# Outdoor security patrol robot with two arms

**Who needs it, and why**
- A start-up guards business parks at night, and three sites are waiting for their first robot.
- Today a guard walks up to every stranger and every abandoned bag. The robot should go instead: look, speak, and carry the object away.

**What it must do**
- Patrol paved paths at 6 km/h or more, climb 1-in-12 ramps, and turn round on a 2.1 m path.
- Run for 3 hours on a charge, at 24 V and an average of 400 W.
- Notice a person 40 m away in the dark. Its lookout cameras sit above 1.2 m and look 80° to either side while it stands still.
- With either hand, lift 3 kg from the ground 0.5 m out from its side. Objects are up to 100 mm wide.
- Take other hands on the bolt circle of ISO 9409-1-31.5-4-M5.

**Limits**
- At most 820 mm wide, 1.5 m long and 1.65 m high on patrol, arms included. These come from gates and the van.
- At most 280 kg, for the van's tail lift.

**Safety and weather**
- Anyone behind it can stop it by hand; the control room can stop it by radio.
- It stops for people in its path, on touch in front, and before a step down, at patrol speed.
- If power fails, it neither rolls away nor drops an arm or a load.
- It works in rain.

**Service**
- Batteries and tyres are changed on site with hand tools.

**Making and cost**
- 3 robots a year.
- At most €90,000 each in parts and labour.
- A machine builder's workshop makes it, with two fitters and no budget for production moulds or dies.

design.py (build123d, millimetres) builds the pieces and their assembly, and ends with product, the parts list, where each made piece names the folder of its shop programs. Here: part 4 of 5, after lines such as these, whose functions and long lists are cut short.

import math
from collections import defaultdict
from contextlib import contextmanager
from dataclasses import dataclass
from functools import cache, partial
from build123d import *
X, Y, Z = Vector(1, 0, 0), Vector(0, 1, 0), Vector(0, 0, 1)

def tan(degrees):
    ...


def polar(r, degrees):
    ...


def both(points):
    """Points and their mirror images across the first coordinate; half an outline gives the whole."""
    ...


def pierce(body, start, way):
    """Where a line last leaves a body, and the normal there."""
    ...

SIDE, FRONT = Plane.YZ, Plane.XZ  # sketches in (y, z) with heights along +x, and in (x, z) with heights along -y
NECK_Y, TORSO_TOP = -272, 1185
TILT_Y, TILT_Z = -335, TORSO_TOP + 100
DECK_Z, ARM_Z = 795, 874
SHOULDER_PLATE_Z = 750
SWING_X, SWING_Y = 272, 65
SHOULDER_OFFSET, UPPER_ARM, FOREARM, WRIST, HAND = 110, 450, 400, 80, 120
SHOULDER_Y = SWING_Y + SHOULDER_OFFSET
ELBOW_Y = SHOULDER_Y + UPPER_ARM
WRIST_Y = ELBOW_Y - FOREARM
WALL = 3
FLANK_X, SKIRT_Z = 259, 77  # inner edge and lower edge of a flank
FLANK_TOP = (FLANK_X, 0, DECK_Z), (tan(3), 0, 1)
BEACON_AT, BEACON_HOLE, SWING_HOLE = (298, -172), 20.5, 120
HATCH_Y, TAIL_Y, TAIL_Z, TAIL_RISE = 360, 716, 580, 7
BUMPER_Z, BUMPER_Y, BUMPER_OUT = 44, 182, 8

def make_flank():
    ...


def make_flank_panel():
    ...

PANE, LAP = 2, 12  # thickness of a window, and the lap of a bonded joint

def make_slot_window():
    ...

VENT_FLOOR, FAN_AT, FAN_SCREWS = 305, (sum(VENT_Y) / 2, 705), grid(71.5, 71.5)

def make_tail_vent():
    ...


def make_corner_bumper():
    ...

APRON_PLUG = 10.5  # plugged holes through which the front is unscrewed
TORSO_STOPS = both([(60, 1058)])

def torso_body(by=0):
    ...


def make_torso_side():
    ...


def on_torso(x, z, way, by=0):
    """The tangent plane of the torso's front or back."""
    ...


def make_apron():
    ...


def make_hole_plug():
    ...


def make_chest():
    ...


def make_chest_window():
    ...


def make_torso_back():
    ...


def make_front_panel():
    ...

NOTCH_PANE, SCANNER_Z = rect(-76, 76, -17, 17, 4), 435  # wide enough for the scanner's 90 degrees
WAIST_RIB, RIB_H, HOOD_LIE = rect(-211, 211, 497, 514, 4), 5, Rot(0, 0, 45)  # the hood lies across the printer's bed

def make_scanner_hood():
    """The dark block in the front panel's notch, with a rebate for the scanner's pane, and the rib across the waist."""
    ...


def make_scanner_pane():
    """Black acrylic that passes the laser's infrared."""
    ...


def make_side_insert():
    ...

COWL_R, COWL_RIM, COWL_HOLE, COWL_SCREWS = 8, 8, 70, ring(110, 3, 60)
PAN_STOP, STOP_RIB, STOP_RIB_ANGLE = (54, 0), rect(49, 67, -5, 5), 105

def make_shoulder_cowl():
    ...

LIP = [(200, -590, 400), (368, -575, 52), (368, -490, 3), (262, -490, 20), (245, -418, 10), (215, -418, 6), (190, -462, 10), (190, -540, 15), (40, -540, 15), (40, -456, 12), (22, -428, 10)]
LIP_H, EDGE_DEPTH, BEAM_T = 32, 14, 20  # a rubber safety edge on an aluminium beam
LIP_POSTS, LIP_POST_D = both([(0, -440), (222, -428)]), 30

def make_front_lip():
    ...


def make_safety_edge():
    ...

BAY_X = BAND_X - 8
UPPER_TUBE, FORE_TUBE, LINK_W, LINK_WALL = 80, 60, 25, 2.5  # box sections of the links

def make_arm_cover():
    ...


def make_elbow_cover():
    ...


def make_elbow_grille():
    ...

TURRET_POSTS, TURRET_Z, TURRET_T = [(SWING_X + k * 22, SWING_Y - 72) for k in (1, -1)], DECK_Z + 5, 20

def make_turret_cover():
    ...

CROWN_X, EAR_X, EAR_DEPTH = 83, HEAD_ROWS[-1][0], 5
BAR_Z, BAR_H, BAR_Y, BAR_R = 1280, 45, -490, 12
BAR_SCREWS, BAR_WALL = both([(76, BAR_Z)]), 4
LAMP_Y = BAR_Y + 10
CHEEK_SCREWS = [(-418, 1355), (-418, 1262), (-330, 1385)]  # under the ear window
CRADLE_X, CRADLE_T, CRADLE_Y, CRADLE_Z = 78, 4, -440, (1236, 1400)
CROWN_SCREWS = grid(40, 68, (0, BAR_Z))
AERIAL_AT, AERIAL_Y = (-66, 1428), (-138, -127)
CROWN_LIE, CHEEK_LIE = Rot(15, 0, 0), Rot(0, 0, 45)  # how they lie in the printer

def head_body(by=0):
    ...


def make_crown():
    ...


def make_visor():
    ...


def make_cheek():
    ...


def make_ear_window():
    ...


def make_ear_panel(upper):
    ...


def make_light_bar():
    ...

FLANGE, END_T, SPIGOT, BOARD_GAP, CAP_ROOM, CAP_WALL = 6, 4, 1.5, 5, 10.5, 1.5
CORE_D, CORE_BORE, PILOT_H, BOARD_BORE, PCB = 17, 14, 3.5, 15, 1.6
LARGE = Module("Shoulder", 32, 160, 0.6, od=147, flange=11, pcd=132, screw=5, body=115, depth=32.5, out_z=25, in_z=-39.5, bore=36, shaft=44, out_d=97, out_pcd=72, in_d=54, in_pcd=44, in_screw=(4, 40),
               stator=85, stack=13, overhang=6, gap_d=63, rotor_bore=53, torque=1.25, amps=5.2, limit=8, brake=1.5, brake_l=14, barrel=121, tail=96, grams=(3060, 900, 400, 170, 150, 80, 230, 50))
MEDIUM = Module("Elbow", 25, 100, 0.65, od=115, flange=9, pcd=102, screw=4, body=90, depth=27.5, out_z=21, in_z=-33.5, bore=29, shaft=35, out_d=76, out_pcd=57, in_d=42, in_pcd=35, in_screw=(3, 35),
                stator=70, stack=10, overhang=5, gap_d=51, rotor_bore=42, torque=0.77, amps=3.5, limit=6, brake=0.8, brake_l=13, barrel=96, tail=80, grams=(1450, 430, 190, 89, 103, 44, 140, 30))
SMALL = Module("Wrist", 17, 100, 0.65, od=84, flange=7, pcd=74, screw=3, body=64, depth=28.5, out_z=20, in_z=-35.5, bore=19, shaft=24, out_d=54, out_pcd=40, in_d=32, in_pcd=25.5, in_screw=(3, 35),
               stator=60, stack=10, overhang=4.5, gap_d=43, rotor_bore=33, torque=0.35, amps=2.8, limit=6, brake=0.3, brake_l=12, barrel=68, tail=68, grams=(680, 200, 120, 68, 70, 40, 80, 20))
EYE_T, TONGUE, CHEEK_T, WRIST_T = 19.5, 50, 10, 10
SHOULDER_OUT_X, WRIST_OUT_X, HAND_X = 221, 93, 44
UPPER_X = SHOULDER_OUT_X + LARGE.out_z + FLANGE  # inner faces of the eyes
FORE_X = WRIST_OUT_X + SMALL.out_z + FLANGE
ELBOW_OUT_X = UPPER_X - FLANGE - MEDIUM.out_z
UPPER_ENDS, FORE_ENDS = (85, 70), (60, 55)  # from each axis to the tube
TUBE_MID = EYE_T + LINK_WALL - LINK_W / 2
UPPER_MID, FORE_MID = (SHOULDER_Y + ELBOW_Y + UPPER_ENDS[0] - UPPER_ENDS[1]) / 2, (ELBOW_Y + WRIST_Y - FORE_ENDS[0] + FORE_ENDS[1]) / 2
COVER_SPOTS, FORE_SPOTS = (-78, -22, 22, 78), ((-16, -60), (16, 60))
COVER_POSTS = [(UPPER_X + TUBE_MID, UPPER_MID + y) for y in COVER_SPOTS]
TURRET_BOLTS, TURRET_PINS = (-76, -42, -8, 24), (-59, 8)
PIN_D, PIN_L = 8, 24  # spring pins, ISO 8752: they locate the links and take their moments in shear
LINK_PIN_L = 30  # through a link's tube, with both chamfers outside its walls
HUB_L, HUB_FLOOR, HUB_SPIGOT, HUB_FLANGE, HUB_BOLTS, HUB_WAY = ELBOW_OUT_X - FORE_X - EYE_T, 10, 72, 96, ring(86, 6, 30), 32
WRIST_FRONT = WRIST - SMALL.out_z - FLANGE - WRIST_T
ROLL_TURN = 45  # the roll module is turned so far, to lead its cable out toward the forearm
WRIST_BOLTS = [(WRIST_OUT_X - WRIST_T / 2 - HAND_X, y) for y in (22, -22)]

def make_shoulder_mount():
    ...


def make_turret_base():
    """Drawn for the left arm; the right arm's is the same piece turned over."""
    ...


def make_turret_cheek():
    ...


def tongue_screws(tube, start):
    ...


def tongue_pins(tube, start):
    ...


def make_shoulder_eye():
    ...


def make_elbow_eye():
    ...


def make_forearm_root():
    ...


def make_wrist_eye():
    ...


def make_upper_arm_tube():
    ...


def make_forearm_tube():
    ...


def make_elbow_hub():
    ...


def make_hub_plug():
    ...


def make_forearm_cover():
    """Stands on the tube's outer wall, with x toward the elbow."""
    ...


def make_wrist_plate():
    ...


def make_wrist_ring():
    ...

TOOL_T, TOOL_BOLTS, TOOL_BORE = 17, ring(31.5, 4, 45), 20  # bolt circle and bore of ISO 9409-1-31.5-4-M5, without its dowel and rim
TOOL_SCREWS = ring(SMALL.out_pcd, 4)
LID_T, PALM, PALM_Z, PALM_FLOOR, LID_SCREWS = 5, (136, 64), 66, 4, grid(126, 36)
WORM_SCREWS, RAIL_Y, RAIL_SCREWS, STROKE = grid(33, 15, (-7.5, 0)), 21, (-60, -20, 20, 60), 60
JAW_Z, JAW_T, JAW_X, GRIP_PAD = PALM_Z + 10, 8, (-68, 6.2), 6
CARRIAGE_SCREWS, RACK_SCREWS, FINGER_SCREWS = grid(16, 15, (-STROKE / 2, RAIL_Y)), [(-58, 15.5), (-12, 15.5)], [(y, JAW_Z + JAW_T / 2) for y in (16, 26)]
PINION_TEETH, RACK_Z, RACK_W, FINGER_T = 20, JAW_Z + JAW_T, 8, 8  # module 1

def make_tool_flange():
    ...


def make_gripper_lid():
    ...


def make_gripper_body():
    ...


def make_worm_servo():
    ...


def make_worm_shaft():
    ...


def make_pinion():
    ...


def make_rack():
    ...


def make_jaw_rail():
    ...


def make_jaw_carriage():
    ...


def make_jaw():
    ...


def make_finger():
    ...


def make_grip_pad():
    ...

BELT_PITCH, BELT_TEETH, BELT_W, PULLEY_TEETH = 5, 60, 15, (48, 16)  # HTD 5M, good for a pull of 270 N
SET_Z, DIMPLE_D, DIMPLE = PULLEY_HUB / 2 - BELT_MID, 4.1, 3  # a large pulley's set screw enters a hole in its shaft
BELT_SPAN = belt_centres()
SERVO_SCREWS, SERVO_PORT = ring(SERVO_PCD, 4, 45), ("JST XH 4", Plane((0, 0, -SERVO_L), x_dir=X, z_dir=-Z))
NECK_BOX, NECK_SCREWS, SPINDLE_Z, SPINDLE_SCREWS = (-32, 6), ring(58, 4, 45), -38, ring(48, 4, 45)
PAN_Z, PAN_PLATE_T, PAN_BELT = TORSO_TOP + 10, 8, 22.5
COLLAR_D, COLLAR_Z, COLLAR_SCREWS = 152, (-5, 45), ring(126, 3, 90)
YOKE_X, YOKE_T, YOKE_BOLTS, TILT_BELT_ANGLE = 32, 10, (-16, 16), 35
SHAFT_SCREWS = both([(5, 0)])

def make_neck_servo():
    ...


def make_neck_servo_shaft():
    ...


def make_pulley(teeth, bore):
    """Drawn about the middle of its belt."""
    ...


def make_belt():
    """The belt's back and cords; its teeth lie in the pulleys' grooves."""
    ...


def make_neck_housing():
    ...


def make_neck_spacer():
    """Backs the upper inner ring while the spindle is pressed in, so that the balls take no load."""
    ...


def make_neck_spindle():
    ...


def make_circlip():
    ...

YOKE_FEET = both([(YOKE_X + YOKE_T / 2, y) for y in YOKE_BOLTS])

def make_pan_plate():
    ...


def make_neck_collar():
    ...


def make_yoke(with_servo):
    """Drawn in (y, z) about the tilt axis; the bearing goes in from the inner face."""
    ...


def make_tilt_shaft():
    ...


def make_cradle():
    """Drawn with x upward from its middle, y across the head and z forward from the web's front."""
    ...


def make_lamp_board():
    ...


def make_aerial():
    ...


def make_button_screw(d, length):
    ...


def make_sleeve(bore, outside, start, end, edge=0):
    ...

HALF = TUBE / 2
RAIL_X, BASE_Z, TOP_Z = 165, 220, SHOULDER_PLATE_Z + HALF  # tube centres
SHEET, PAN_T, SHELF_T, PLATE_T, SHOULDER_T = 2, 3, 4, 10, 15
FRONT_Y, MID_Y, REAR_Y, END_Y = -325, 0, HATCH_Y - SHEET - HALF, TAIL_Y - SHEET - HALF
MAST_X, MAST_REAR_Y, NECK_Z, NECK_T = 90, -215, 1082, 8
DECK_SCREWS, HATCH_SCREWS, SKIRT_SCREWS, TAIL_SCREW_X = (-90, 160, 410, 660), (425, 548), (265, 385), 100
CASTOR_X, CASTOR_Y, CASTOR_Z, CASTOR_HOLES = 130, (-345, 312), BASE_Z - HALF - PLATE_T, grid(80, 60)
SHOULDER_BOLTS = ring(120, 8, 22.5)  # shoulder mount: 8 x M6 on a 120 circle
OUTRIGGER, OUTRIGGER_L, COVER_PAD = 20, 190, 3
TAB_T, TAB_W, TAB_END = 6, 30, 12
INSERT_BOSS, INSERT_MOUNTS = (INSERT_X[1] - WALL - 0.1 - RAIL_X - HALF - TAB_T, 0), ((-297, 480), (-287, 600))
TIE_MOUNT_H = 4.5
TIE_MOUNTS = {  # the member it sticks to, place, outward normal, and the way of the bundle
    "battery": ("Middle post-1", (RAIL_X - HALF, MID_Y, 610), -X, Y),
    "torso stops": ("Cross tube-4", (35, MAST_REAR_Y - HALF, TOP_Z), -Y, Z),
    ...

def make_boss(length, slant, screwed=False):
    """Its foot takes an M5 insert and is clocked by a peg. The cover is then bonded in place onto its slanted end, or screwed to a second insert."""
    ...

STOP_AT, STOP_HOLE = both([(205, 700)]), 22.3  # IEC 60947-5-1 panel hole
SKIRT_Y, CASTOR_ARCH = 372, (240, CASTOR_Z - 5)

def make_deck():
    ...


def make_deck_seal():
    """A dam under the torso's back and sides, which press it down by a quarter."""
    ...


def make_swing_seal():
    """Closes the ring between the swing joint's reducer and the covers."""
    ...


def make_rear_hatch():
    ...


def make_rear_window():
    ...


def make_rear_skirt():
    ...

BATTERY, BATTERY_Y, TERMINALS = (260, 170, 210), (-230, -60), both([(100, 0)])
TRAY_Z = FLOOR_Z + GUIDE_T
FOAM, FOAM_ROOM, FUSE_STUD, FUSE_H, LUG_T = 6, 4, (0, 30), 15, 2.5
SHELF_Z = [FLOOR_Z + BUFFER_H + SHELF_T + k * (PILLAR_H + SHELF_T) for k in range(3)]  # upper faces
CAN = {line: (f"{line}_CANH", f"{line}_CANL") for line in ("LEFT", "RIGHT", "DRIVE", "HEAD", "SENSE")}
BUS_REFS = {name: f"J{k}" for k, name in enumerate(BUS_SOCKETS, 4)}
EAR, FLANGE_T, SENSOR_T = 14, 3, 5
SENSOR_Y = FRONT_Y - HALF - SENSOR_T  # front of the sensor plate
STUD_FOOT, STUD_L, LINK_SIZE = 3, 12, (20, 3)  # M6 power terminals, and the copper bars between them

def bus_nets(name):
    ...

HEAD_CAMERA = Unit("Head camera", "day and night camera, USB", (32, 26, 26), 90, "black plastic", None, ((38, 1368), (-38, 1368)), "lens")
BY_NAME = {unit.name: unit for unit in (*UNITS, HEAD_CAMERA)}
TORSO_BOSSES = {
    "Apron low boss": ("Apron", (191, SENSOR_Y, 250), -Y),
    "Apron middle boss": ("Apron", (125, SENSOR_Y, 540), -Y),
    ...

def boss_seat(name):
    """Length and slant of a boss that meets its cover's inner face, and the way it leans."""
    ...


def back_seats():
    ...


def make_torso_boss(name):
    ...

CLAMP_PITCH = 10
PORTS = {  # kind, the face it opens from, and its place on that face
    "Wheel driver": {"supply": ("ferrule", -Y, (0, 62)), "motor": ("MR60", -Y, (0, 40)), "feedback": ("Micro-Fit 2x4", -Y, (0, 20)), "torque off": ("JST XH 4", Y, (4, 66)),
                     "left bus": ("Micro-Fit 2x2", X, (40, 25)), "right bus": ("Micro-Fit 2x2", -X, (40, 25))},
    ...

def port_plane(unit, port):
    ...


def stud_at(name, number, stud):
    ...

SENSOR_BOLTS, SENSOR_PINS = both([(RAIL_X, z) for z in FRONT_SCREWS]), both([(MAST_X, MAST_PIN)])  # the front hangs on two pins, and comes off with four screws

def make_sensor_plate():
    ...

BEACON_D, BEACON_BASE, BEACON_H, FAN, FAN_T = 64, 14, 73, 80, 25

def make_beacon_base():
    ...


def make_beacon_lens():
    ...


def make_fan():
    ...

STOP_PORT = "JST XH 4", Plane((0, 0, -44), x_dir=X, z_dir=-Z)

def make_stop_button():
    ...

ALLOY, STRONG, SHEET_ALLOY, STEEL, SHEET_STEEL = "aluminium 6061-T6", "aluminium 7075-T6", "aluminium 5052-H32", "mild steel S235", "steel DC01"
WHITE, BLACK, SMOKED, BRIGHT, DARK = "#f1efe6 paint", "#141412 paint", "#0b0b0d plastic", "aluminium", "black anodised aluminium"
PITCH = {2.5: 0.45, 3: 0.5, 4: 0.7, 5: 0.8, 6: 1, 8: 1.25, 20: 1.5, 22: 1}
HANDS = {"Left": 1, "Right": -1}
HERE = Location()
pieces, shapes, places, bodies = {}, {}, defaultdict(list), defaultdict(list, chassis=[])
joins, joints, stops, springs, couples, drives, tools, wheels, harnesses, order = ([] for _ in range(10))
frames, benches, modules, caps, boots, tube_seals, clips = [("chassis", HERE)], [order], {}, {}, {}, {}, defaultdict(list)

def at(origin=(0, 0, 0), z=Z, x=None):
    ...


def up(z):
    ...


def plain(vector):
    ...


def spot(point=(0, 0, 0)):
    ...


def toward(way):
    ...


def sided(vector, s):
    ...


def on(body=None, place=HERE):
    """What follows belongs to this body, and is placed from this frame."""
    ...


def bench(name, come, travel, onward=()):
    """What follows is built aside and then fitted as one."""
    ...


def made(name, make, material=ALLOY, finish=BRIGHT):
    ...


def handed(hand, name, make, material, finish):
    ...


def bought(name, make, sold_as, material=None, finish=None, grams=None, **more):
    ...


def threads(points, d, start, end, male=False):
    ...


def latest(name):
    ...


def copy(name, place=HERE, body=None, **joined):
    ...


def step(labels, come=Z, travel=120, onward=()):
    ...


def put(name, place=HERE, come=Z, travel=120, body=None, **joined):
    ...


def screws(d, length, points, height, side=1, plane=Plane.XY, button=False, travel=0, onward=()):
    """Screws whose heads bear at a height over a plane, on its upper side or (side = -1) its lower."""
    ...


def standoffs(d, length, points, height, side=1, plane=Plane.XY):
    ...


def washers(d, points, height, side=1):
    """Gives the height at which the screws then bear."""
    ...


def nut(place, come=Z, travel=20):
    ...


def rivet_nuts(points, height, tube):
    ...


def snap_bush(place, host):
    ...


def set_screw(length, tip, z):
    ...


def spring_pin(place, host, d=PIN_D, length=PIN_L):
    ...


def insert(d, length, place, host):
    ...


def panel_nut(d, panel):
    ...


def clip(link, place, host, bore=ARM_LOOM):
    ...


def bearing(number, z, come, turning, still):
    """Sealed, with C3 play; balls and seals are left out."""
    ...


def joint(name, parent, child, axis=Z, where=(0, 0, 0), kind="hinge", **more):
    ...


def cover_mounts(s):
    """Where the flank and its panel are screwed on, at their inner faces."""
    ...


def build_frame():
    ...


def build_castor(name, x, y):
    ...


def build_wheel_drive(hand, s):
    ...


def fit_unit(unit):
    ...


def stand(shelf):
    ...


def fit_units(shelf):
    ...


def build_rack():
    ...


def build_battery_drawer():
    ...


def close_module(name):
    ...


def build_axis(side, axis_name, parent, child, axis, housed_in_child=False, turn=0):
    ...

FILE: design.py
def build_gripper(side):
    hand, pinion, servo = f"{side} hand", f"{side} pinion", "worm gear servo 24 V 20 W, 50:1, self-locking, CAN"
    with on(hand):
        put(made("Tool flange", make_tool_flange, STRONG))
        screws(3, 16, TOOL_SCREWS, 11)
        with bench(f"{side} gripper lid", Z, 120):
            snap_bush(at((0, 0, TOOL_T), -Z, X), put(made("Gripper lid", make_gripper_lid, finish=DARK), up(TOOL_T)))
        screws(5, 12, TOOL_BOLTS, TOOL_T + LID_T)
        clip(hand, Pos(26, 0, TOOL_T + LID_T), latest("Gripper lid"), 4.5)
        with bench(f"{side} gripper", Z, 30):
            put(made("Gripper body", make_gripper_body, finish=DARK))
            unit = step([copy(bought("Gripper servo", make_worm_servo, servo, "steel", "zinc steel", 230, threads=threads(WORM_SCREWS, 3, PALM_Z - PALM_FLOOR, PALM_Z - PALM_FLOOR - 6))),
                         copy(bought("Gripper servo shaft", make_worm_shaft, servo, "steel", "steel"), body=pinion)], -Z)
            screws(3, 8, WORM_SCREWS, PALM_Z)
            jaws, guide = {f"{side} upper jaw": HERE, f"{side} lower jaw": Rot(0, 0, 180)}, "stainless miniature profile rail guide MGN9H with end seals, 132 long"
            for jaw, turn in jaws.items():
                with on(place=turn):
                    put(bought("Jaw rail", make_jaw_rail, guide, "stainless steel 420", "steel", 50), up(PALM_Z))
                    screws(3, 8, [(x, RAIL_Y) for x in RAIL_SCREWS], PALM_Z + 3)
                with on(jaw, turn):
                    put(bought("Jaw carriage", make_jaw_carriage, guide, "stainless steel 420", "steel", 26, threads=threads(CARRIAGE_SCREWS, 3, 10, 7)), up(PALM_Z), -X, 60)
                    put(made("Jaw", make_jaw, STRONG))
                    screws(3, 6, CARRIAGE_SCREWS, JAW_Z + 3.5)
                    joint(jaw, hand, jaw, X, (0, RAIL_Y, JAW_Z), "slide", range=[0, STROKE])
            with on(pinion):
                gear = put(bought("Pinion", make_pinion, "stainless spur gear module 1, 20 teeth, bore 6", "stainless steel 304", "steel", threads=[cross_thread(3, 7.5, RACK_Z - 5)]))
                set_screw(5, 2.5, RACK_Z - 5)
            joint(f"{side} grip", hand, pinion, -Z, range=[0, math.floor(STROKE * 360 / (math.pi * PINION_TEETH))])
            for jaw, turn in jaws.items():
                with on(jaw, turn):
                    rack = put(bought("Rack", make_rack, "stainless gear rack module 1, 8 x 10, drilled", "stainless steel 304", "steel"), up(RACK_Z))
                    screws(3, 14, RACK_SCREWS, RACK_Z + RACK_W)
                    couples.append({"follows": jaw, "drive": f"{side} grip", "ratio": round(math.pi * PINION_TEETH / 360, 5), "between": [rack, gear]})
            for jaw, turn in jaws.items():
                with on(jaw, turn):
                    finger = put(made("Finger", make_finger, STRONG), at((JAW_X[1], 0, 0), X, Y), X, 12)
                    screws(4, 16, FINGER_SCREWS, JAW_X[1] + FINGER_T, plane=SIDE)
                    put(made("Grip pad", make_grip_pad, "rubber", "black rubber"), at((JAW_X[1] - GRIP_PAD, 0, 0), X, Y), glue=finger)
        screws(4, 12, LID_SCREWS, TOOL_T, -1)
    # 100 N at each jaw, opening 40 mm a second. What holds it without power is no brake but the self-locking worm
    drives.append({"joint": f"{side} grip", "by": unit, "rated": 2, "peak": 4, "speed": 115, "brake": True})
    tools.append({"on": latest("Gripper body"), "at": spot((0, 0, HAND)), "payload_kg": 3})


def build_swing(side, s):
    with on(place=at((s * SWING_X, SWING_Y, 0), Z, X * -s)):
        put(made("Shoulder mount", make_shoulder_mount), up(SHOULDER_PLATE_Z))
        screws(6, 25, SHOULDER_BOLTS, SHOULDER_PLATE_Z - SHOULDER_T, -1)
        with on(place=up(TURRET_Z - MEDIUM.out_z)):
            build_axis(side, "swing", "chassis", f"{side} turret", Z * -s)
            put(made("Swing seal", make_swing_seal, "foam", "black rubber"), up(MEDIUM.flange), glue=latest("Elbow reducer case"))


def build_link(s, x, y, height, tube, eyes):
    """A box section with an eye screwed and pinned into each end."""
    put(tube, at((s * (x + TUBE_MID), y, ARM_Z), Y * -s, X * s))
    for eye, axis_y, start in eyes:
        with on(place=at((s * x, axis_y, ARM_Z), X * s, Y * (y - axis_y))):
            label = put(eye, come=-X, travel=TONGUE + 10)
            for point in tongue_pins(height, start):
                spring_pin(Pos(*point, TUBE_MID - LINK_PIN_L / 2), label, length=LINK_PIN_L)
            screws(6, 16, tongue_screws(height, start), EYE_T + LINK_WALL, button=True)


def build_arm(side, s):
    turret, upper, fore, wrist, hand = (f"{side} {link}" for link in ("turret", "upper arm", "forearm", "wrist", "hand"))
    pitch = lambda m, x, y, link: at((s * (x + m.out_z), y, ARM_Z), X * -s, link)
    shoulder, elbow, wrist_pitch = pitch(LARGE, SHOULDER_OUT_X, SHOULDER_Y, Y), pitch(MEDIUM, ELBOW_OUT_X, ELBOW_Y, -Y), pitch(SMALL, WRIST_OUT_X, WRIST_Y, Y)
    with on(turret):
        put(made("Turret base", make_turret_base, STRONG), at((s * SWING_X, SWING_Y, TURRET_Z + TURRET_T * (s < 0)), Z * s, X * s))
        screws(4, 25, [(s * (SWING_X + x), SWING_Y + y) for x, y in MEDIUM.out_screws], TURRET_Z + TURRET_T)
        put(made("Turret cheek", make_turret_cheek, STRONG), at((s * SHOULDER_OUT_X - CHEEK_T * (s > 0), SHOULDER_Y, ARM_Z), X, Y))
        for y in TURRET_PINS:
            spring_pin(at((s * (SHOULDER_OUT_X - CHEEK_T + PIN_L), SWING_Y + y, TURRET_Z + TURRET_T / 2), X * -s, Z), latest("Turret base"))
        screws(6, 20, [(SWING_Y + y, TURRET_Z + TURRET_T / 2) for y in TURRET_BOLTS], s * (SHOULDER_OUT_X - CHEEK_T), -s, SIDE)
        clip(turret, at((s * (SHOULDER_OUT_X - CHEEK_T), SWING_Y + 48, ARM_Z - 8), X * -s, Y), latest("Turret cheek"))
    with on(upper), bench(upper, X * s, 130):
        eyes = (made("Shoulder eye", make_shoulder_eye, STRONG, DARK), SHOULDER_Y, UPPER_ENDS[0]), (made("Elbow eye", make_elbow_eye, STRONG, DARK), ELBOW_Y, UPPER_ENDS[1])
        build_link(s, UPPER_X, UPPER_MID, UPPER_TUBE, made("Upper arm tube", make_upper_arm_tube, finish=DARK), eyes)
        rivet_nuts([(s * x, y) for x, y in COVER_POSTS], ARM_Z + UPPER_TUBE / 2, latest("Upper arm tube"))
        for y in (-60, 60):
            clip(upper, at((s * (UPPER_X + EYE_T + LINK_WALL), UPPER_MID + y, ARM_Z), X * s, Y), latest("Upper arm tube"))
        with on(place=shoulder):
            build_axis(side, "shoulder", turret, upper, Z * -s, True)
        with on(place=elbow):
            build_axis(side, "elbow", upper, fore, Z * -s)
    with on(turret, shoulder):
        screws(5, 16, LARGE.out_screws, LARGE.out_z + CHEEK_T, button=True)
    with on(fore), bench(fore, X * -s, PILOT_H + 0.3, [Z * 180]):
        eyes = (made("Forearm root", make_forearm_root, STRONG, DARK), ELBOW_Y, FORE_ENDS[0]), (made("Wrist eye", make_wrist_eye, STRONG, DARK), WRIST_Y, FORE_ENDS[1])
        build_link(s, FORE_X, FORE_MID, FORE_TUBE, made("Forearm tube", make_forearm_tube, finish=DARK), eyes)
        for y in (82, -30):
            clip(fore, at((s * (FORE_X + EYE_T + LINK_WALL), FORE_MID + y, ARM_Z), X * s, -Y), latest("Forearm tube"))
        with on(place=elbow * up(MEDIUM.out_z)):
            hub = put(made("Elbow hub", make_elbow_hub, STRONG, DARK), come=-Z)
            screws(5, 30, HUB_BOLTS, HUB_L + EYE_T)
            snap_bush(at((MEDIUM.out_d / 2, 0, HUB_WAY), X, Z), hub)
        with on(place=wrist_pitch):
            build_axis(side, "wrist pitch", fore, wrist, Z * -s)
            with on(wrist, at((0, 0, SMALL.out_z), Z, -X)):
                put(made("Wrist plate", make_wrist_plate, STRONG))
                screws(3, 10, SMALL.out_screws, WRIST_T - 5)
        with on(wrist, at((s * HAND_X, WRIST_Y - WRIST_FRONT, ARM_Z), -Y, X * s)):
            put(made("Wrist ring", make_wrist_ring, STRONG))
            screws(4, 16, WRIST_BOLTS, WRIST_T - 4.5)
            with on(place=at((0, 0, WRIST_T + FLANGE), Z, polar(1, s * ROLL_TURN))):
                build_axis(side, "wrist roll", wrist, hand, Z * s, turn=ROLL_TURN)
        with on(place=at((s * HAND_X, WRIST_Y - WRIST, ARM_Z), -Y, Z)):
            build_gripper(side)
        for axis_name in ("wrist pitch", "wrist roll"):
            close_module(f"{side} {axis_name}")
        with on(place=at((s * (FORE_X + EYE_T + LINK_WALL), FORE_MID, ARM_Z), X * s, Y)):
            posts = [(z, -y) for y, z in FORE_SPOTS]
            rivet_nuts(posts, 0, latest("Forearm tube"))
            put(made("Forearm cover", make_forearm_cover, "PA12", WHITE))
            screws(4, 14, posts, 4, travel=80)
    with on(fore, elbow * up(MEDIUM.out_z)):
        screws(4, 16, MEDIUM.out_screws, HUB_FLOOR, travel=130)
        put(bought("Hub plug", make_hub_plug, "rubber blanking plug for a 72 bore", "rubber", "black rubber"), up(HUB_L + EYE_T), travel=15, press=latest("Forearm root"))


def cover_arm(hand, s):
    side = hand.lower()
    for axis_name in ("swing", "shoulder", "elbow"):
        close_module(f"{side} {axis_name}")
    with on(f"{side} upper arm"):
        with bench(f"{side} arm cover", Z, 1, [X * s * 130]):
            halves = [put(handed(hand, name, make, "PA12", WHITE), come=Y) for name, make in (("arm cover", make_arm_cover), ("elbow cover", make_elbow_cover))]
            put(made("Elbow grille", make_elbow_grille, "ABS", "#141412 plastic"), at((s * (BAY_X - WALL) - PANE * (s > 0), 0, 0), X, Y), X * -s, 30, glue=halves)
        screws(4, 14, [(s * x, y) for x, y in COVER_POSTS], ARM_Z + UPPER_TUBE / 2 + 4)
    with on(f"{side} turret"):
        put(handed(hand, "turret cover", make_turret_cover, "PA12", WHITE), travel=180)
        screws(5, 16, [(s * x, y) for x, y in TURRET_POSTS], TURRET_Z + TURRET_T + 4)


# ---------------------------------------------------------------- neck and head
def cross_thread(start, end, z):
    return {"male": False, "d": 4, "pitch": PITCH[4], "from": [end, 0, z], "to": [start, 0, z]}


def fit_pulley(teeth, bore, sunk=DIMPLE):
    tapped = [cross_thread(bore / 2, bore / 2 + 5, SET_Z)]
    pulley = put(bought(f"Pulley {teeth}T bore {bore}", partial(make_pulley, teeth, bore), f"timing pulley HTD 5M, {teeth} teeth, for a {BELT_W} belt, bore {bore}", "aluminium", BRIGHT, threads=tapped), travel=80)
    set_screw(5 + sunk, bore / 2 - sunk, SET_Z)
    return pulley


def build_belt_drive(name, ratio, wheel, rated, speed, brake):
    """A servo behind a plate whose back is z = 0, and its belt to the wheel on the frame's own axis."""
    sold_as, rotor = f"servo gearmotor 24 V 20 W, planetary {ratio}:1, absolute encoder, CAN" + ", spring brake" * brake, f"{name} motor"
    plate, title = YOKE_T if brake else NECK_T, name.capitalize()
    with on(place=Pos(BELT_SPAN, 0)):
        unit = step([copy(bought(f"{title} servo", make_neck_servo, sold_as, "steel", "black paint", 520, threads=threads(SERVO_SCREWS, 4, 0, -10))),
                     copy(bought(f"{title} servo shaft", make_neck_servo_shaft, sold_as, "steel", "steel"), body=rotor)], -Z, 75, [X * -40])
        screws(4, 16, SERVO_SCREWS, washers(4, SERVO_SCREWS, plate))  # the servo slides 1 mm each way to tension the belt
        joint(rotor, frames[-1][0], rotor)
        with on(rotor, up(NECK_T + PAN_BELT)):
            pulley = fit_pulley(PULLEY_TEETH[1], 8, 1)
    belt = copy(bought("Timing belt", make_belt, "timing belt HTD 300-5M-15", "rubber", "black rubber", 15), up(NECK_T + PAN_BELT))
    benches[-1].append({"put": [belt], "in_place": "wound"})  # it is endless, and slides on together with its two pulleys
    couples.append({"follows": rotor, "drive": name, "between": [pulley, wheel], "belt": belt})
    drives.append({"joint": name, "by": unit, "rated": rated, "peak": 10, "speed": speed, "brake": brake})  # the peak is what the belt bears


def build_neck():
    low, top = NECK_BOX
    with on(place=Pos(0, NECK_Y, NECK_Z)):
        housing = put(made("Neck housing", make_neck_housing, STRONG))
        screws(4, 12, NECK_SCREWS, top)
        lower = bearing(6805, low, -Z, "neck", "chassis")
        put(made("Neck spacer", make_neck_spacer), body="neck")
        upper = bearing(6805, top - 7, Z, "neck", "chassis")
        with on("neck"):
            with bench("neck spindle", Z, 70):
                spindle = put(made("Neck spindle", make_neck_spindle, STRONG))
                with on(place=at((0, 0, PAN_BELT), -Z, Y)):
                    wheel = fit_pulley(PULLEY_TEETH[0], 28)
            joins.extend(pair for inner, outer in (lower, upper) for pair in ([inner, spindle, "press"], [outer, housing, "press"]))
            put(bought("Circlip", make_circlip, "external circlip DIN 471 25 x 1.2", "spring steel", "blackened steel", flexible=True), up(low - 1.2), -Z, 20, snap=spindle)
        joint("pan", "chassis", "neck", range=[-90, 90])
        with on(place=up(-NECK_T)):
            build_belt_drive("pan", 50, wheel, 5, 60, False)
        standoffs(4, TORSO_TOP - WALL - NECK_Z, COWL_SCREWS, 0)
    put(made("Shoulder cowl", make_shoulder_cowl, "PA12", WHITE))
    screws(4, 8, [(x, NECK_Y + y) for x, y in COWL_SCREWS], TORSO_TOP, button=True)
    pan, tilt = Pos(0, NECK_Y, PAN_Z), at((0, TILT_Y, TILT_Z), X, Y)
    with on("neck"):
        with bench("neck", Z, 20):
            with on(place=pan):
                put(made("Pan plate", make_pan_plate))
                put(made("Neck collar", make_neck_collar, "acetal (POM)", "#141412 plastic"))
                screws(4, 10, COLLAR_SCREWS, PAN_PLATE_T + 3)
            with bench("yoke", Z, 60), on(place=tilt):
                shaft = put(made("Tilt shaft", make_tilt_shaft, STRONG), body="head")
                for s, name in ((1, "Motor yoke"), (-1, "Idler yoke")):
                    inner, outer = bearing(6804, s * YOKE_X - 7 * (s < 0), Z * s, "head", "neck")
                    joins.append([inner, shaft, "press"])
                    put(made(name, partial(make_yoke, s > 0)), up(s * YOKE_X - YOKE_T * (s < 0)), Z * s, press=outer)
            with on(place=pan):
                screws(5, 20, YOKE_FEET, 0, -1)
                screws(5, 8, [PAN_STOP], 0, -1)
        with on(place=pan):
            screws(5, 16, SPINDLE_SCREWS, PAN_PLATE_T)
        with on(place=tilt * up(YOKE_X)):
            with on("head", up(NECK_T + PAN_BELT)):
                wheel = fit_pulley(PULLEY_TEETH[0], 20)
            joint("tilt", "neck", "head", -Z, range=[-20, 30])
            with on(place=Rot(0, 0, TILT_BELT_ANGLE)):
                build_belt_drive("tilt", 100, wheel, 8, 45, True)


def build_head():
    web = at((0, CRADLE_Y, 0), -Y, X)
    put(made("Head cradle", make_cradle, SHEET_ALLOY, DARK), at((0, CRADLE_Y, sum(CRADLE_Z) / 2), -Y, Z), -Y)
    for s in (1, -1):
        screws(4, 12, [(TILT_Y + y, TILT_Z) for y, _ in SHAFT_SCREWS], s * CRADLE_X, s, SIDE)
    with on(place=web):
        fit_unit(HEAD_CAMERA)
    with bench("crown", -X, 180):
        crown = put(made("Crown", make_crown, "PA12", BLACK), CROWN_LIE.inverse())
        for x, z in CROWN_SCREWS:
            insert(4, 6, at((x, CRADLE_Y, z), Y), crown)
        put(made("Visor", make_visor, "PC", SMOKED), come=-Y, glue=crown)
        put(made("Light bar", make_light_bar, "acrylic", "#3f8cff plastic"), up(BAR_Z), -Y)
        put(made("Lamp board", make_lamp_board, "FR4", "green plastic"), at((0, LAMP_Y + PCB, BAR_Z), -Y, X), Y, 60)
        screws(3, 20, BAR_SCREWS, -LAMP_Y - PCB, -1, FRONT)
        with on(place=at((AERIAL_AT[0], AERIAL_Y[1], AERIAL_AT[1]), Y)):
            put(bought("Aerial", make_aerial, "stub aerial for WLAN and satellite positioning, M6 stud", "ABS", "black plastic", 25, threads=threads([(0, 0)], 6, 0, -20, True)))
            nut(up(AERIAL_Y[0] - AERIAL_Y[1] - 5.2), -Z, 15)
    with on(place=web):
        for x, z in CROWN_SCREWS:
            screws(4, 10, [(x, z)], -CRADLE_T, -1, travel=40, onward=[Z * (CRADLE_Z[1] + 10 - z)])
    for hand, s in HANDS.items():
        cheek = put(handed(hand, "cheek", make_cheek, "PA12", WHITE), CHEEK_LIE.inverse() if s > 0 else CHEEK_LIE, X * s)
        screws(4, 8, CHEEK_SCREWS, s * (CRADLE_X + 4), s, SIDE)
        window = put(made("Ear window", make_ear_window, "acrylic", SMOKED), at((s * (EAR_X - EAR_DEPTH) - PANE * (s < 0), 0, 0), X, Y), X * s, glue=cheek)
        for upper, name in ((True, "upper ear panel"), (False, "lower ear panel")):
            put(handed(hand, name, partial(make_ear_panel, upper), "PA12", WHITE), come=X * s, glue=window)


# ---------------------------------------------------------------- covers
def bosses_of(kind, sides=(1, -1)):
    for name, (owner, foot, way) in TORSO_BOSSES.items():
        if owner == kind:
            for s in sides if foot[0] else (1,):
                yield made(name, partial(make_torso_boss, name), "PA12", "black plastic"), at(sided(foot, s), sided(way, s), sided(boss_seat(name)[2], s))


def fit_boss(name, place, plate=TAB_T, second=None, **way):
    with on(place=place):
        with bench(f"{name.lower()} {len(places[name]) + 1}", Z, 80):
            boss = put(name)
            for seat in [at(z=-Z)] + [second] * bool(second):
                insert(5, 8, seat, boss)
        screws(5, 12, [(0, 0)], -plate, -1, **way)
    return boss


def build_front():
    with bench("front", -Y, 200):
        with on(place=stand(None)):
            put(made("Sensor plate", make_sensor_plate, STEEL, "dark grey paint"), up(-SENSOR_T))
            fit_units(None)
        for name, make, colour in (("Apron", make_apron, BLACK), ("Chest", make_chest, WHITE), ("Front panel", make_front_panel, WHITE)):
            bosses = [fit_boss(*boss, SENSOR_T) for boss in bosses_of(name)]
            with bench(name.lower(), -Y, 150):
                cover = put(made(name, make, "ABS", colour), glue=bosses)
                if name == "Chest":
                    put(made("Chest window", make_chest_window, "PC", SMOKED), come=Y, glue=cover)
        hood = put(made("Scanner hood", make_scanner_hood, "PA12", BLACK), HOOD_LIE.inverse(), -Y, glue="Apron-1")
        with on(place=on_torso(0, SCANNER_Z, -Y, -10).location):
            put(made("Scanner pane", make_scanner_pane, "acrylic", SMOKED), up(-PANE), glue=hood)
    screws(5, 12, SENSOR_BOLTS, -SENSOR_Y, plane=FRONT, travel=150)
    for x, z in SENSOR_BOLTS:
        with on(place=on_torso(x, z, -Y).location):
            put(bought("Hole plug", make_hole_plug, f"rubber blanking plug for a {APRON_PLUG} hole", "rubber EPDM", "black rubber"), travel=10, press="Apron-1")
    lip = put(made("Front lip", make_front_lip, finish=DARK), up(BUMPER_Z + LIP_H - BEAM_T), -Z, 30)
    screws(8, 35, LIP_POSTS, BUMPER_Z + LIP_H - BEAM_T, -1)
    put(bought("Safety edge", make_safety_edge, "self-adhesive safety contact edge 32 x 14, 8k2 end resistor, with lead", "rubber EPDM", "black rubber", 310), up(BUMPER_Z), -Y, 110, glue=lip)


def build_torso_side(hand, s):
    boss = made("Insert boss", partial(make_boss, *INSERT_BOSS), "PA12", "black plastic")
    bosses = [fit_boss(boss, at((s * (RAIL_X + HALF + TAB_T), *p), X * s, Z), travel=60) for p in INSERT_MOUNTS]
    put(handed(hand, "side insert", make_side_insert, "ABS", WHITE), come=X * s, glue=bosses)
    bosses = [fit_boss(*boss) for boss in bosses_of("Torso side", (s,))]
    put(handed(hand, "torso side", make_torso_side, "ABS", BLACK), come=X * s, travel=200, glue=bosses)


@contextmanager
def screwed_cover(name, seats, out):
    """A cover is built aside, laid on rubber washers and screwed on from outside."""
    washer = bought("Cover washer", partial(make_sleeve, 5, OUTRIGGER, -COVER_PAD, 0), f"rubber washer 5 x {OUTRIGGER} x {COVER_PAD}", "rubber EPDM", "black rubber")
    put(washer, [at(seat, out) for seat in seats], out, 20)
    with bench(name, out, 130):
        yield
    for seat in seats:
        screw = bought("Cover screw", partial(make_button_screw, 5, 16), "ISO7380 M5x16", finish="blackened steel")
        put(screw, at(seat + out * (WALL + (0.17 if abs(seat.X) > VENT_FLOOR else 0)), out), out, 20)


def build_flank(hand, s):
    side, out = hand.lower(), X * s
    flank_seats, panel_seats = cover_mounts(s)
    with screwed_cover(f"{side} flank panel", panel_seats, out):
        cover = put(handed(hand, "flank panel", make_flank_panel, "ABS", WHITE))
        put(handed(hand, "slot window", make_slot_window, "PC", SMOKED), come=-out, glue=cover)
        put(handed(hand, "tail vent", make_tail_vent, "PA12", BLACK), come=-out, glue=cover)
        with on(place=at((s * VENT_FLOOR, *FAN_AT), out, Y)):
            put(bought("Fan", make_fan, "fan 80 x 25, 24 V 2 W", "PBT", "black plastic", 85, threads=threads(FAN_SCREWS, 4, FAN_T, 0)), up(-WALL - FAN_T), -Z, 60)
            screws(4, 12, FAN_SCREWS, 0, button=True)
    with screwed_cover(f"{side} flank", flank_seats, out):
        cover, lamp = put(handed(hand, "flank", make_flank, "ABS", BLACK)), "LED beacon 24 V 3 W, blue, M20 stud"
        put(handed(hand, "corner bumper", make_corner_bumper, "PA12", BLACK), come=out, glue=cover)
        with on(place=beacon_place(s)):
            step([copy(bought("Beacon base", make_beacon_base, lamp, "ABS", "black plastic", 90, threads=threads([(0, 0)], 20, 0, -16, True))), copy(bought("Beacon lens", make_beacon_lens, lamp, "PC", "#1560d8 plastic", 60))])
            panel_nut(20, WALL)


def beacon_place(s):
    x, y = BEACON_AT
    return at((s * x, y, DECK_Z - (x - FLANK_X) * FLANK_TOP[1][0]), sided(FLANK_TOP[1], s), Y)


def stop_places():
    return [on_torso(x, z, Y).offset(0.1).location for x, z in TORSO_STOPS] + [at((x, TAIL_Y, z), Y, X) for x, z in STOP_AT]


def fit_stop_buttons(spots, panel):
    for place in spots:
        with on(place=place):
            put(bought("Stop button", make_stop_button, "sealed emergency stop button 22 mm, two break contacts, with socket", "PA6", "red plastic", 60, threads=threads([(0, 0)], 22, 0, -14, True)))
            panel_nut(22, panel)


def build_torso_back():
    for name, place in bosses_of("Torso back"):
        length, slant, _ = boss_seat(name)
        fit_boss(name, place, second=at((0, 0, length), (tan(slant), 0, 1)), onward=[Z * -30])
    with bench("torso back", Y, 120):
        put(made("Torso back", make_torso_back, "ABS", WHITE))
        fit_stop_buttons(stop_places()[:2], WALL + 0.15)
    for seat in back_seats():
        screws(5, 10, [(0, 0)], (pierce(torso_body(), seat.origin, seat.z_dir)[0] - seat.origin).length + 0.08, plane=seat, button=True)


def build_rear():
    with bench("rear hatch", Y, 400):
        hatch = put(made("Rear hatch", make_rear_hatch, SHEET_STEEL, WHITE))
        put(made("Rear window", make_rear_window, "acrylic", SMOKED), at((0, HATCH_Y + PANE, 0), -Y, X), Y, glue=hatch)
        fit_stop_buttons(stop_places()[2:], SHEET)
    screws(5, 8, both([(TAIL_SCREW_X, TOP_Z)]), -TAIL_Y, -1, FRONT, True)
    screws(5, 8, both([(RAIL_X, z) for z in HATCH_SCREWS]), -HATCH_Y, -1, FRONT, True)
    spots = both([(RAIL_X, z) for z in SKIRT_SCREWS])
    standoffs(5, SKIRT_Y - SHEET - REAR_Y - HALF, spots, -REAR_Y - HALF, -1, FRONT)
    put(made("Rear skirt", make_rear_skirt, SHEET_STEEL, BLACK), at((0, SKIRT_Y, 0), -Y, X), Y, 60)
    screws(5, 8, spots, -SKIRT_Y, -1, FRONT, True)


def build_robot():
    build_frame()
    build_rack()
    for hand, s in HANDS.items():
        build_wheel_drive(hand, s)
        for end, y in zip(("front", "rear"), CASTOR_Y):
            build_castor(f"{hand.lower()} {end} castor", s * CASTOR_X, y)
        build_swing(hand.lower(), s)
    build_battery_drawer()
    put(made("Deck", make_deck, SHEET_STEEL, WHITE), up(TOP_Z + HALF))
    screws(5, 8, both([(RAIL_X, y) for y in DECK_SCREWS]), TOP_Z + HALF + SHEET, button=True)
    put(made("Deck seal", make_deck_seal, "foam", "black rubber"), up(TOP_Z + HALF + SHEET), glue="Deck-1")
    build_neck()
    with on("head"):
        build_head()
    for hand, s in HANDS.items():
        build_torso_side(hand, s)
    build_torso_back()
    build_front()
    for hand, s in HANDS.items():
        build_arm(hand.lower(), s)
        cover_arm(hand, s)
        build_flank(hand, s)
    build_rear()
    wire_power()
    wire_safety()
    wire_signals()
    wire_head()
    for number, (hand, s) in enumerate(HANDS.items(), 1):
        wire_side(hand.lower(), s, number)
        wire_arm(hand.lower(), s, number)

# ---------------------------------------------------------------- wiring
# VBAT, 24 V, 100 A: two batteries in series, with a 125 A fuse in their link, through the drawer's plug and the main breaker. Only the plus is switched; all returns
#   meet in the fuse box. The charger joins ahead of the breaker. A 30 A fuse feeds the bus board, and behind that board's fuses: computer and safety relay (5 A each),
#   brake release (3 A), wheel drivers' logic, sonars and microwave detector (2 A each), lamp, beacons and fans (1 A each).
# VM, 24 V, 90 A: VBAT through both contactors to the fuse box; from there to each wheel driver (40 A fuse; 30 A, 60 A peak), the brake chopper and the bus board (30 A each);
#   there to each arm (15 A), pan and tilt (2 A each). The chopper holds VM under 30 V when the contactors open on moving drives.
# The safety relay reads four stop buttons, the radio's remote stop, the safety edge, the floor sensor, three scanners, the charging plug's pilot and the contactors'
#   mirror contacts. It takes the wheel drivers' torque off and drops both contactors, and all brakes close; before it closes them again it precharges VM.
#   The key switch then lifts the arms' brakes, but for the shoulders', and a lever on each wheel motor lifts that one's.
# Five CAN lines of twisted pairs run at 250 kbit/s, each with 120 ohm switched on in the units at its two ends: computer to left gripper, to right gripper and
#   to microwave detector; wheel driver to wheel driver; pan servo to tilt servo.
# Each wheel driver has its motor, encoder and brake on two cables. Each arm joint's board drives its motor and brake, reads both
#   its encoders, makes its own 3.3 V, and passes the bus on through the hollow shaft, as far as the gripper's servo.
# The computer feeds cameras and radio (USB, 5 V) and the loudspeaker; the safety relay feeds the scanners and the floor sensor.
CUTS = {  # free lengths between ends and holds, in the order of the runs; the leads to the front have slack for unplugging it
    "battery link": [123], "battery": [330, 405], "main feed": [83, 545, 420], "wheel supply": [125], "board feed": [380], "board drive feed": [395], "chopper": [290],
    "charger": [75, 145], "brake release": [485], "safety supply": [185], "safety outputs": [385, 85, 150, 135, 280, 140], "remote stop": [120], "torso stops": [605, 230, 150, 150],
    "tail stops": [60, 355, 230, 415], "tail stop feed": [500, 160], "bumper": [440, 420, 315, 80, 365], "front scanner": [370, 575],
    "computer supply": [395], "radio data": [240], "front scanner data": [670], "loudspeaker": [175, 700], "sonar supply": [315, 735],
    "sonar link": [340], "microwave supply": [655, 230], "chest camera data": [160, 515, 335], "pan": [440, 215],
    "head": [190, 245, 345, 350, 335, 425, 395, 95, 125, 160, 130, 170, 225, 205], "wheel motor": [255], "wheel feedback": [230], "wheel bus": [495],
    "left scanner": [345], "right scanner": [465], "scanner data": [170], "side camera data": [170],
    "flank": [200, 225, 325, 430], "swing motor": [25], "swing brake": [11], "shoulder motor": [26], "shoulder brake": [11], "elbow motor": [25], "elbow brake": [11],
    "wrist pitch motor": [24], "wrist pitch brake": [11], "wrist roll motor": [24], "wrist roll brake": [11], "arm supply": [190, 23], "turret": [105, 160, 100, 120],
    "upper arm": [23, 125, 125, 110, 23], "forearm": [270, 120, 125, 23], "wrist": [105, 40, 125, 23], "hand": [160, 55],
}


def end(label, kind, mouth, **more):
    return {"on": label, "by": kind, "at": spot(mouth.origin), "out": toward(mouth.z_dir), "row": toward(mouth.x_dir), **more}


def port(name, which, number=1):
    unit, kind = BY_NAME[name], PORTS[name][which][0]
    base = at((0, CRADLE_Y, 0), -Y, X) if unit is HEAD_CAMERA else stand(unit.shelf)
    with on(place=base * unit.place(unit.places[number - 1])):
        return end(f"{name}-{number}", kind, port_plane(unit, which), **({"pitch": CLAMP_PITCH} if kind == "ferrule" else {"keyed": "labelled sleeve"}))


def inline(kind, where, out, mates, **more):
    return {"by": kind, "at": plain(where), "out": plain(out), "row": plain(X), "mates": mates, **more}


def bus_socket(name):
    return {"board": "Bus board-1", "ref": BUS_REFS.get(name, name), "keyed": "labelled sleeve"}


def tie(label, where, along):
    return {"tie": label, "at": plain(where), "along": plain(along)}


def mount(name, across=4):
    _, where, normal, along = TIE_MOUNTS[name]
    return tie(f"Tie mount-{list(TIE_MOUNTS).index(name) + 1}", Vector(where) + normal * (TIE_MOUNT_H + across / 2 + 0.2), along)


def fork(where, along):
    return {"at": plain(where), "along": plain(along)}


def loom(name, after, nodes, runs, wires=(), cables=(), cover=None):
    """Runs list ends and holds by name, with the points that lead from one to the next."""
    lengths = iter(CUTS.get(name) or CUTS.get(name.split(" ", 1)[-1], ()))
    vias = [[entry for item in run[:-1] for entry in ((item, next(lengths, 0)) if isinstance(item, str) else (plain(item),))] + [run[-1]] for run in runs]
    harnesses.append({"name": name.capitalize(), "after": after, "ends": {k: n for k, n in nodes.items() if "along" not in n}, "holds": {k: n for k, n in nodes.items() if "along" in n},
                      "runs": [{"via": via, "cover": cover} if cover else via for via in vias], "wires": list(wires), "cables": list(cables)})


def lead(name, after, route, wires=(), cables=(), cover=None):
    """An unbranched harness from end a to end b."""
    names = ["a", *(f"h{k}" for k in range(1, len(route) - 1)), "b"]
    loom(name, after, {k: n for k, n in zip(names, route) if isinstance(n, dict)}, [[k if isinstance(n, dict) else n for k, n in zip(names, route)]], wires, cables, cover)


def cores(size, amps, nets, colours, a="a", b="b", first=1):
    return [[net, f"{a}.{k}", f"{b}.{k}", f"{size} {colour}", amps] for k, (net, colour) in enumerate(zip(nets, colours.split()), first)]


def bus(name, amps, a="a", b="b"):
    """Supply and CAN, as two twisted pairs under one screen."""
    pins = zip(bus_nets(name), ("red", "black", "yellow", "green"), (amps, amps, 0.05, 0.05))
    return [{"kind": "2x2x0.25 screened twisted pair cable", "d": 4, "from": a, "to": b, "cores": [[net, str(k), str(k), colour, load] for k, (net, colour, load) in enumerate(pins, 1)]}]


def can_pair(nets, here, there):
    return {"kind": "2x0.14 twisted pair robot cable", "d": 1.8, "from": "a", "to": "b", "cores": [[net, str(a), str(b), colour, 0.05] for net, a, b, colour in zip(nets, here, there, ("yellow", "green"))]}


def heavy(net, size, amps, to_board=False):
    return [[net, "a.1", f"b.{1 + to_board}", f"{size} mm2 silicone red", amps], ["GND", "a.2", f"b.{2 - to_board}", f"{size} mm2 silicone black", amps]]


def guarded(name, a="a", b="b"):
    """Supply and two switching outputs of a safety sensor."""
    return cores("AWG24", 0.2, [f"{name.upper().replace(' ', '_')}_{pin}" for pin in ("24V", "0V", "OSSD1", "OSSD2")], "brown blue white black", a, b)


def ready_made(kind, d, a="a", b="b"):
    return [{"kind": kind, "d": d, "from": a, "to": b, "amps": 0.4}]


def wire_power():
    ring_on = lambda label, where, out: end(label, "ring M6", Plane(where, x_dir=Z, z_dir=out), mm2=50)  # tubular lugs 50-6
    post = lambda n, s, out: ring_on(f"Battery-{n}", (s * TERMINALS[0][0], BATTERY_Y[n - 1], TRAY_Z + SHEET + BATTERY[2] + 5), out)
    stud = lambda name, out: ring_on(f"{name}-1", (*stud_at(name, 0, -1), SHELF_Z[0] + BY_NAME[name].size[2] + STUD_FOOT), out)
    fuse = ring_on("Terminal fuse-1", Vector(*post(1, 1, Y)["at"]) + Vector(*FUSE_STUD, FUSE_H), Y)
    lead("battery link", "@battery strap", [fuse, post(2, 1, -Y)], [["MID", "a.1", "b.1", "50 mm2 silicone red", 100]])
    pair, plug = [["BAT", "plus.1", "plug.1", "50 mm2 silicone red", 100], ["GND", "minus.1", "plug.2", "50 mm2 silicone black", 100]], (110, -130, 610)
    loom("battery", "@battery strap", {"minus": post(1, -1, X - Y * 0.3), "plus": post(2, -1, X * 0.4 - Y), "plug": inline("SB175", plug, -Y, "Main feed.plug", after="@battery drawer")},
         [["minus", (0, -265, 500), (90, -270, 580), "plug"], ["plus", (-55, -160, 510), (20, -250, 590), (90, -245, 612), "plug"]], pair)
    nodes = {"plug": inline("SB175", plug, Y, "Battery.plug", after="@battery drawer"), "post": mount("battery", 20), "plus": stud("Main breaker", X - Y * 0.4), "minus": stud("Fuse box", X)}
    loom("main feed", "@rack", nodes, [["plug", "post"], ["post", (160, 50, 590), (190, 100, 470), (175, 215, 375), (110, 275, 364), "plus"], ["post", (158, 45, 585), (185, 70, 480), (175, 115, 385), (120, 146, 364), "minus"]], pair)
    for number, (hand, s) in enumerate(HANDS.items(), 1):
        wheel = f"{hand.lower()} wheel"
        lead(f"{wheel} supply", "Fuse link-1", [port("Fuse box", wheel), (s * 72, 78, 332), port("Wheel driver", "supply", number)], heavy("VM", 10, 30))
    lead("board feed", "@rack", [port("Fuse box", "logic"), (-80, 130, 392), (-170, 135, 410), (-185, 136, 550), bus_socket("J1")], heavy("VBAT", 6, 12, True))
    lead("board drive feed", "@rack", [port("Fuse box", "drives"), (60, 128, 394), (165, 140, 415), (185, 140, 550), bus_socket("J2")], heavy("VM", 6, 30, True))
    lead("chopper", "@rack", [port("Fuse box", "chopper"), (-80, 190, 392), (-160, 250, 405), (-150, 284, 448), port("Brake chopper", "rail")], heavy("VM", 6, 4))
    loom("charger", "Fuse link-1", {"socket": port("Charge socket", "power"), "plus": port("Main breaker", "tap"), "minus": port("Fuse box", "charger")},
         [["socket", (30, 272, 302), "plus"], ["socket", (25, 272, 292), (0, 255, 292), "minus"]], [["BAT", "socket.1", "plus.1", "AWG14 silicone red", 12], ["GND", "socket.2", "minus.1", "AWG14 silicone black", 12]])
    lead("brake release", "@rack", [bus_socket("release key"), (-90, 232, 630), (-148, 240, 590), (-148, 240, 410), (-90, 300, 375), port("Release switch", "contact")],
         [[net, f"a.{pin}", f"b.{k}", "AWG22 violet", 2.4] for k, (pin, net) in enumerate(((1, "RELEASE_KEY"), (3, "RELEASE")), 1)], cover="braid")


def wire_safety():
    relay = partial(port, "Safety relay")
    nets = bus_nets("safety")
    lead("safety supply", "@rack", [bus_socket("safety"), (14, 225, 665), (10, 275, 680), relay("bus")],
         cores("AWG20", 2, nets[:2], "red black") + cores("AWG22", 0.3, nets[4:], "orange", first=5), [can_pair(nets[2:4], (3, 4), (3, 4))], "braid")
    loads = {"k1": (port("Contactor", "coil"), 4), "k2": (port("Contactor", "coil", 2), 4), "sto1": (port("Wheel driver", "torque off"), 2), "sto2": (port("Wheel driver", "torque off", 2), 2), "pilot": (port("Charge socket", "pilot"), 2)}
    pins = [(name, pin + 1) for name, (_, count) in loads.items() for pin in range(count)]
    nodes = {"relay": relay("outputs"), "y": fork((105, 255, 398), -X), **{name: socket_of for name, (socket_of, _) in loads.items()}}
    loom("safety outputs", "@rack", nodes, [["relay", (120, 262, 670), (152, 255, 600), (152, 255, 425), "y"], ["y", "k1"], ["y", (0, 256, 400), "k2"], ["y", (75, 268, 392), (95, 290, 350), "sto1"],
                                            ["y", (-60, 275, 398), (-105, 288, 350), "sto2"], ["y", (75, 280, 396), (76, 320, 370), "pilot"]],
         [[f"{name.upper()}_{pin}", f"relay.{k}", f"{name}.{pin}", "AWG24 orange", 0.3] for k, (name, pin) in enumerate(pins, 1)], cover="braid")
    lead("remote stop", "@rack", [relay("radio"), (-15, 312, 665), port("Radio", "stop")], cores("AWG24", 0.05, [f"REMOTE{k}" for k in range(1, 5)], "yellow " * 4), cover="braid")
    buttons = []
    for n, place in enumerate(stop_places(), 1):
        with on(place=place):
            buttons.append(end(f"Stop button-{n}", *STOP_PORT, keyed="labelled sleeve"))
    chain = lambda name: [[net, a, b, "AWG24 yellow", 0.05] for k in (1, 3) for net, a, b in ((f"{name}{k}", f"in.{k}", f"s1.{k}"), (f"{name}_LINK{k}", f"s1.{k + 1}", f"s2.{k}"), (f"{name}{k + 1}", f"s2.{k + 1}", f"in.{k + 1}"))]
    nodes = {"in": relay("torso stops"), "stay": tie("Mast stay-1", (0, MAST_REAR_Y - HALF - 2, 985), Z), "bar": mount("torso stops"), "s1": buttons[0], "s2": buttons[1]}
    loom("torso stops", "@torso back", nodes, [["in", (45, 200, 700), (35, -200, 712), "bar", (28, -240, 900), "stay"], ["stay", (45, -252, 1030), "s1"], ["stay", (-45, -252, 1030), "s2"]], chain("TORSO"), cover="braid")
    # the tail's buttons are wired on the hatch; their plug hangs under its edge, behind the skirt
    taped = lambda where, along: {"by": "tape", "on": "Rear hatch-1", "at": plain(where), "along": plain(along)}
    plug = (205, HATCH_Y - 8, 375)
    nodes = {"in": inline("Micro-Fit 2x2", plug, Z, "Tail stop feed.b", after="@rear hatch"), "edge": taped((plug[0], HATCH_Y - SHEET - 2, 440), Z),
             "slope": taped((100, 520, TAIL_Z + 4.2 + (520 - HATCH_Y) * tan(TAIL_RISE)), Y + Z * tan(TAIL_RISE)), "s1": buttons[2], "s2": buttons[3]}
    loom("tail stops", latest("Panel nut M22"), nodes, [["in", "edge", (203, 355, 570), (195, 385, 592), "slope"], ["slope", (195, 620, 690), "s1"], ["slope", (-180, 610, 690), "s2"]], chain("TAIL"), cover="braid")
    lead("tail stop feed", "@rack", [relay("tail stops"), (110, 280, 680), (160, 270, 600), (160, 270, 385), mount("stops"), (185, 308, 290), (205, 345, 305), inline("Micro-Fit 2x2", plug, -Z, "Tail stops.in", after="@rear hatch")],
         cores("AWG24", 0.05, [f"TAIL{k}" for k in range(1, 5)], "yellow " * 4), cover="braid")
    edge = end("Safety edge-1", "lead", Plane((20, LIP[0][1] + EDGE_DEPTH, BUMPER_Z + 8), x_dir=X, z_dir=Y))
    nodes = {"relay": relay("bumper"), "pillar": tie("Standoff M6x150-8", (-122, 60, 500), -Z), "under": mount("bumper"), "y": fork((0, -300, 170), -Y), "floor": port("Floor sensor", "safe"), "edge": edge}
    loom("bumper", "Floor sensor-1", nodes, [["relay", (10, 200, 680), (-100, 45, 620), (-118, 44, 565), "pillar", (-110, 42, 420), (-35, 72, 300), (-32, 76, 230), (-10, 50, 192), "under", "y"], ["y", "floor"],
                                             ["y", (24, -360, 165), (24, -410, 100), (20, -422, 55), (20, -474, 52), "edge"]],
         guarded("floor", "relay", "floor") + [[f"EDGE{k}", f"relay.{4 + k}", f"edge.{k}", "AWG24 yellow", 0.01] for k in (1, 2)], cover="sleeve")
    lead("front scanner", "@front", [relay("front scanner"), (-20, 200, 690), (-120, 50, 640), mount("front scanner"), (-40, -300, 545), (-15, -365, 525), port("Front scanner", "safe")], guarded("front"), cover="braid")


def wire_signals():
    usb, lan = ready_made("USB cable", 3.5), ready_made("Cat6 slim patch cable", 3.8)
    nets = bus_nets("computer")
    lead("computer supply", "@rack", [bus_socket("computer"), (80, 228, 645), (146, 238, 610), (146, 245, 520), (90, 280, 460), port("Computer", "bus")],
         cores("AWG20 silicone", 3, nets[:2], "red black"), [can_pair(nets[k - 1 : k + 1], (k, k + 1), (k, k + 1)) for k in range(3, len(nets), 2)], "braid")
    lead("radio data", "@rack", [port("Computer", "radio"), (-175, 230, 480), (-170, 270, 570), port("Radio", "data")], cables=usb)
    lead("front scanner data", "@front", [port("Computer", "front scanner"), (35, 30, 490), (10, -300, 540), (10, -380, 545), port("Front scanner", "data")], cables=lan)
    lead("loudspeaker", "@front", [port("Computer", "audio"), (75, 50, 490), mount("loudspeaker"), (60, -340, 530), (55, -378, 480), port("Loudspeaker", "audio")], cores("AWG22", 1.4, ("SPK+", "SPK-"), "white grey"))
    lead("sonar supply", "@front", [bus_socket("sensors"), (20, 120, 660), mount("sonar", 5), (80, -340, 505), (82, -375, 480), (90, -380, 370), port("Sonar", "in")], cables=bus("sensors", 0.6))
    lead("sonar link", "@front", [port("Sonar", "out"), (110, -390, 330), (0, -385, 350), (-110, -390, 330), port("Sonar", "in", 2)], cables=bus("sensors", 0.5))
    lead("microwave supply", "@front", [port("Sonar", "out", 2), (-90, -380, 370), (-80, -375, 490), (-70, -330, 540), mount("microwave", 5), (0, -305, 860), port("Microwave detector", "bus")], cables=bus("sensors", 0.4))
    lead("chest camera data", "@front", [port("Computer", "chest camera"), (-85, 40, 480), mount("camera low"), (-90, -270, 680), mount("camera high"), (-35, -285, 1010), (-8, -305, 1055), port("Chest camera", "data")], cables=usb)
    with on(place=Pos(BELT_SPAN, NECK_Y, NECK_Z - NECK_T)):
        servo = end("Pan servo-1", *SERVO_PORT)
    lead("pan", "Pan servo-1", [bus_socket("pan"), (55, 60, 660), (60, -200, 700), mount("pan", 5), servo], cables=bus("pan", 1))


def wire_head():
    with on(place=at((YOKE_X, TILT_Y, TILT_Z), X, Y) * Rot(0, 0, TILT_BELT_ANGLE) * Pos(BELT_SPAN, 0)):
        servo = end("Tilt servo-1", *SERVO_PORT)
    nodes = {"tilt": bus_socket("tilt"), "lamp": bus_socket("lamp"), "usb1": port("Computer", "left camera"), "usb2": port("Computer", "right camera"), "radio": port("Radio", "aerial"),
             "plate": mount("head", 7), "stay": tie("Mast stay-1", (0, MAST_REAR_Y - HALF - 5, 900), Z),
             "yoke": tie("Idler yoke-1", (5 - YOKE_X, -285, 1262), Z - Y * 0.5), "shaft": tie("Tilt shaft-1", (0, TILT_Y, TILT_Z + 15), X),
             "crown": {"by": "tape", "on": "Crown-1", "at": plain(pierce(head_body(WALL), (0, TILT_Y, TILT_Z), Z)[0] - Z * 1.2), "along": [0, 1, 0.22], "after": "@crown"},
             "servo": servo, "leds": {"board": "Lamp board-1", "ref": "J1"}, "eye1": port("Head camera", "data"), "eye2": port("Head camera", "data", 2),
             "aerial": end("Aerial-1", "SMA", Plane((AERIAL_AT[0], AERIAL_Y[1] - 20, AERIAL_AT[1]), x_dir=X, z_dir=-Y))}
    runs = [["tilt", (12, 70, 700), "plate"], ["lamp", (12, 110, 700), "plate"], ["usb1", (-20, 40, 500), (-12, 45, 700), "plate"], ["usb2", (-42, 40, 500), (-22, 45, 700), "plate"], ["radio", (-40, 200, 700), "plate"],
            ["plate", (0, -200, 715), (0, -250, 770), "stay", (0, NECK_Y, 1030), (0, NECK_Y, PAN_Z + 10), "yoke", (-26, -312, 1300), "shaft"], ["yoke", (-44, -285, 1290), (-92, -282, 1300), "servo"],
            ["shaft", (20, -365, 1295), (0, -420, BAR_Z), "leds"], ["shaft", (16, -352, 1318), (22, -380, 1352), "eye1"], ["shaft", (22, -345, 1325), (0, -360, 1360), (-34, -385, 1366), "eye2"], ["shaft", (22, -350, 1335), (5, -375, 1425), "crown", (-55, -215, 1440), "aerial"]]
    loom("head", "Head camera-1", nodes, runs, cores("AWG22 silicone", 1, bus_nets("tilt"), "red black", "tilt", "servo") + cores("AWG26 silicone", 0.1, ("LAMP", "GND"), "blue black", "lamp", "leds"),
         [can_pair(CAN["HEAD"], (3, 4), (3, 4)) | {"from": "tilt", "to": "servo"}] + ready_made("USB robot cable", 3.2, "usb1", "eye1") + ready_made("USB robot cable", 3.2, "usb2", "eye2") + ready_made("coax", 1.8, "radio", "aerial"))
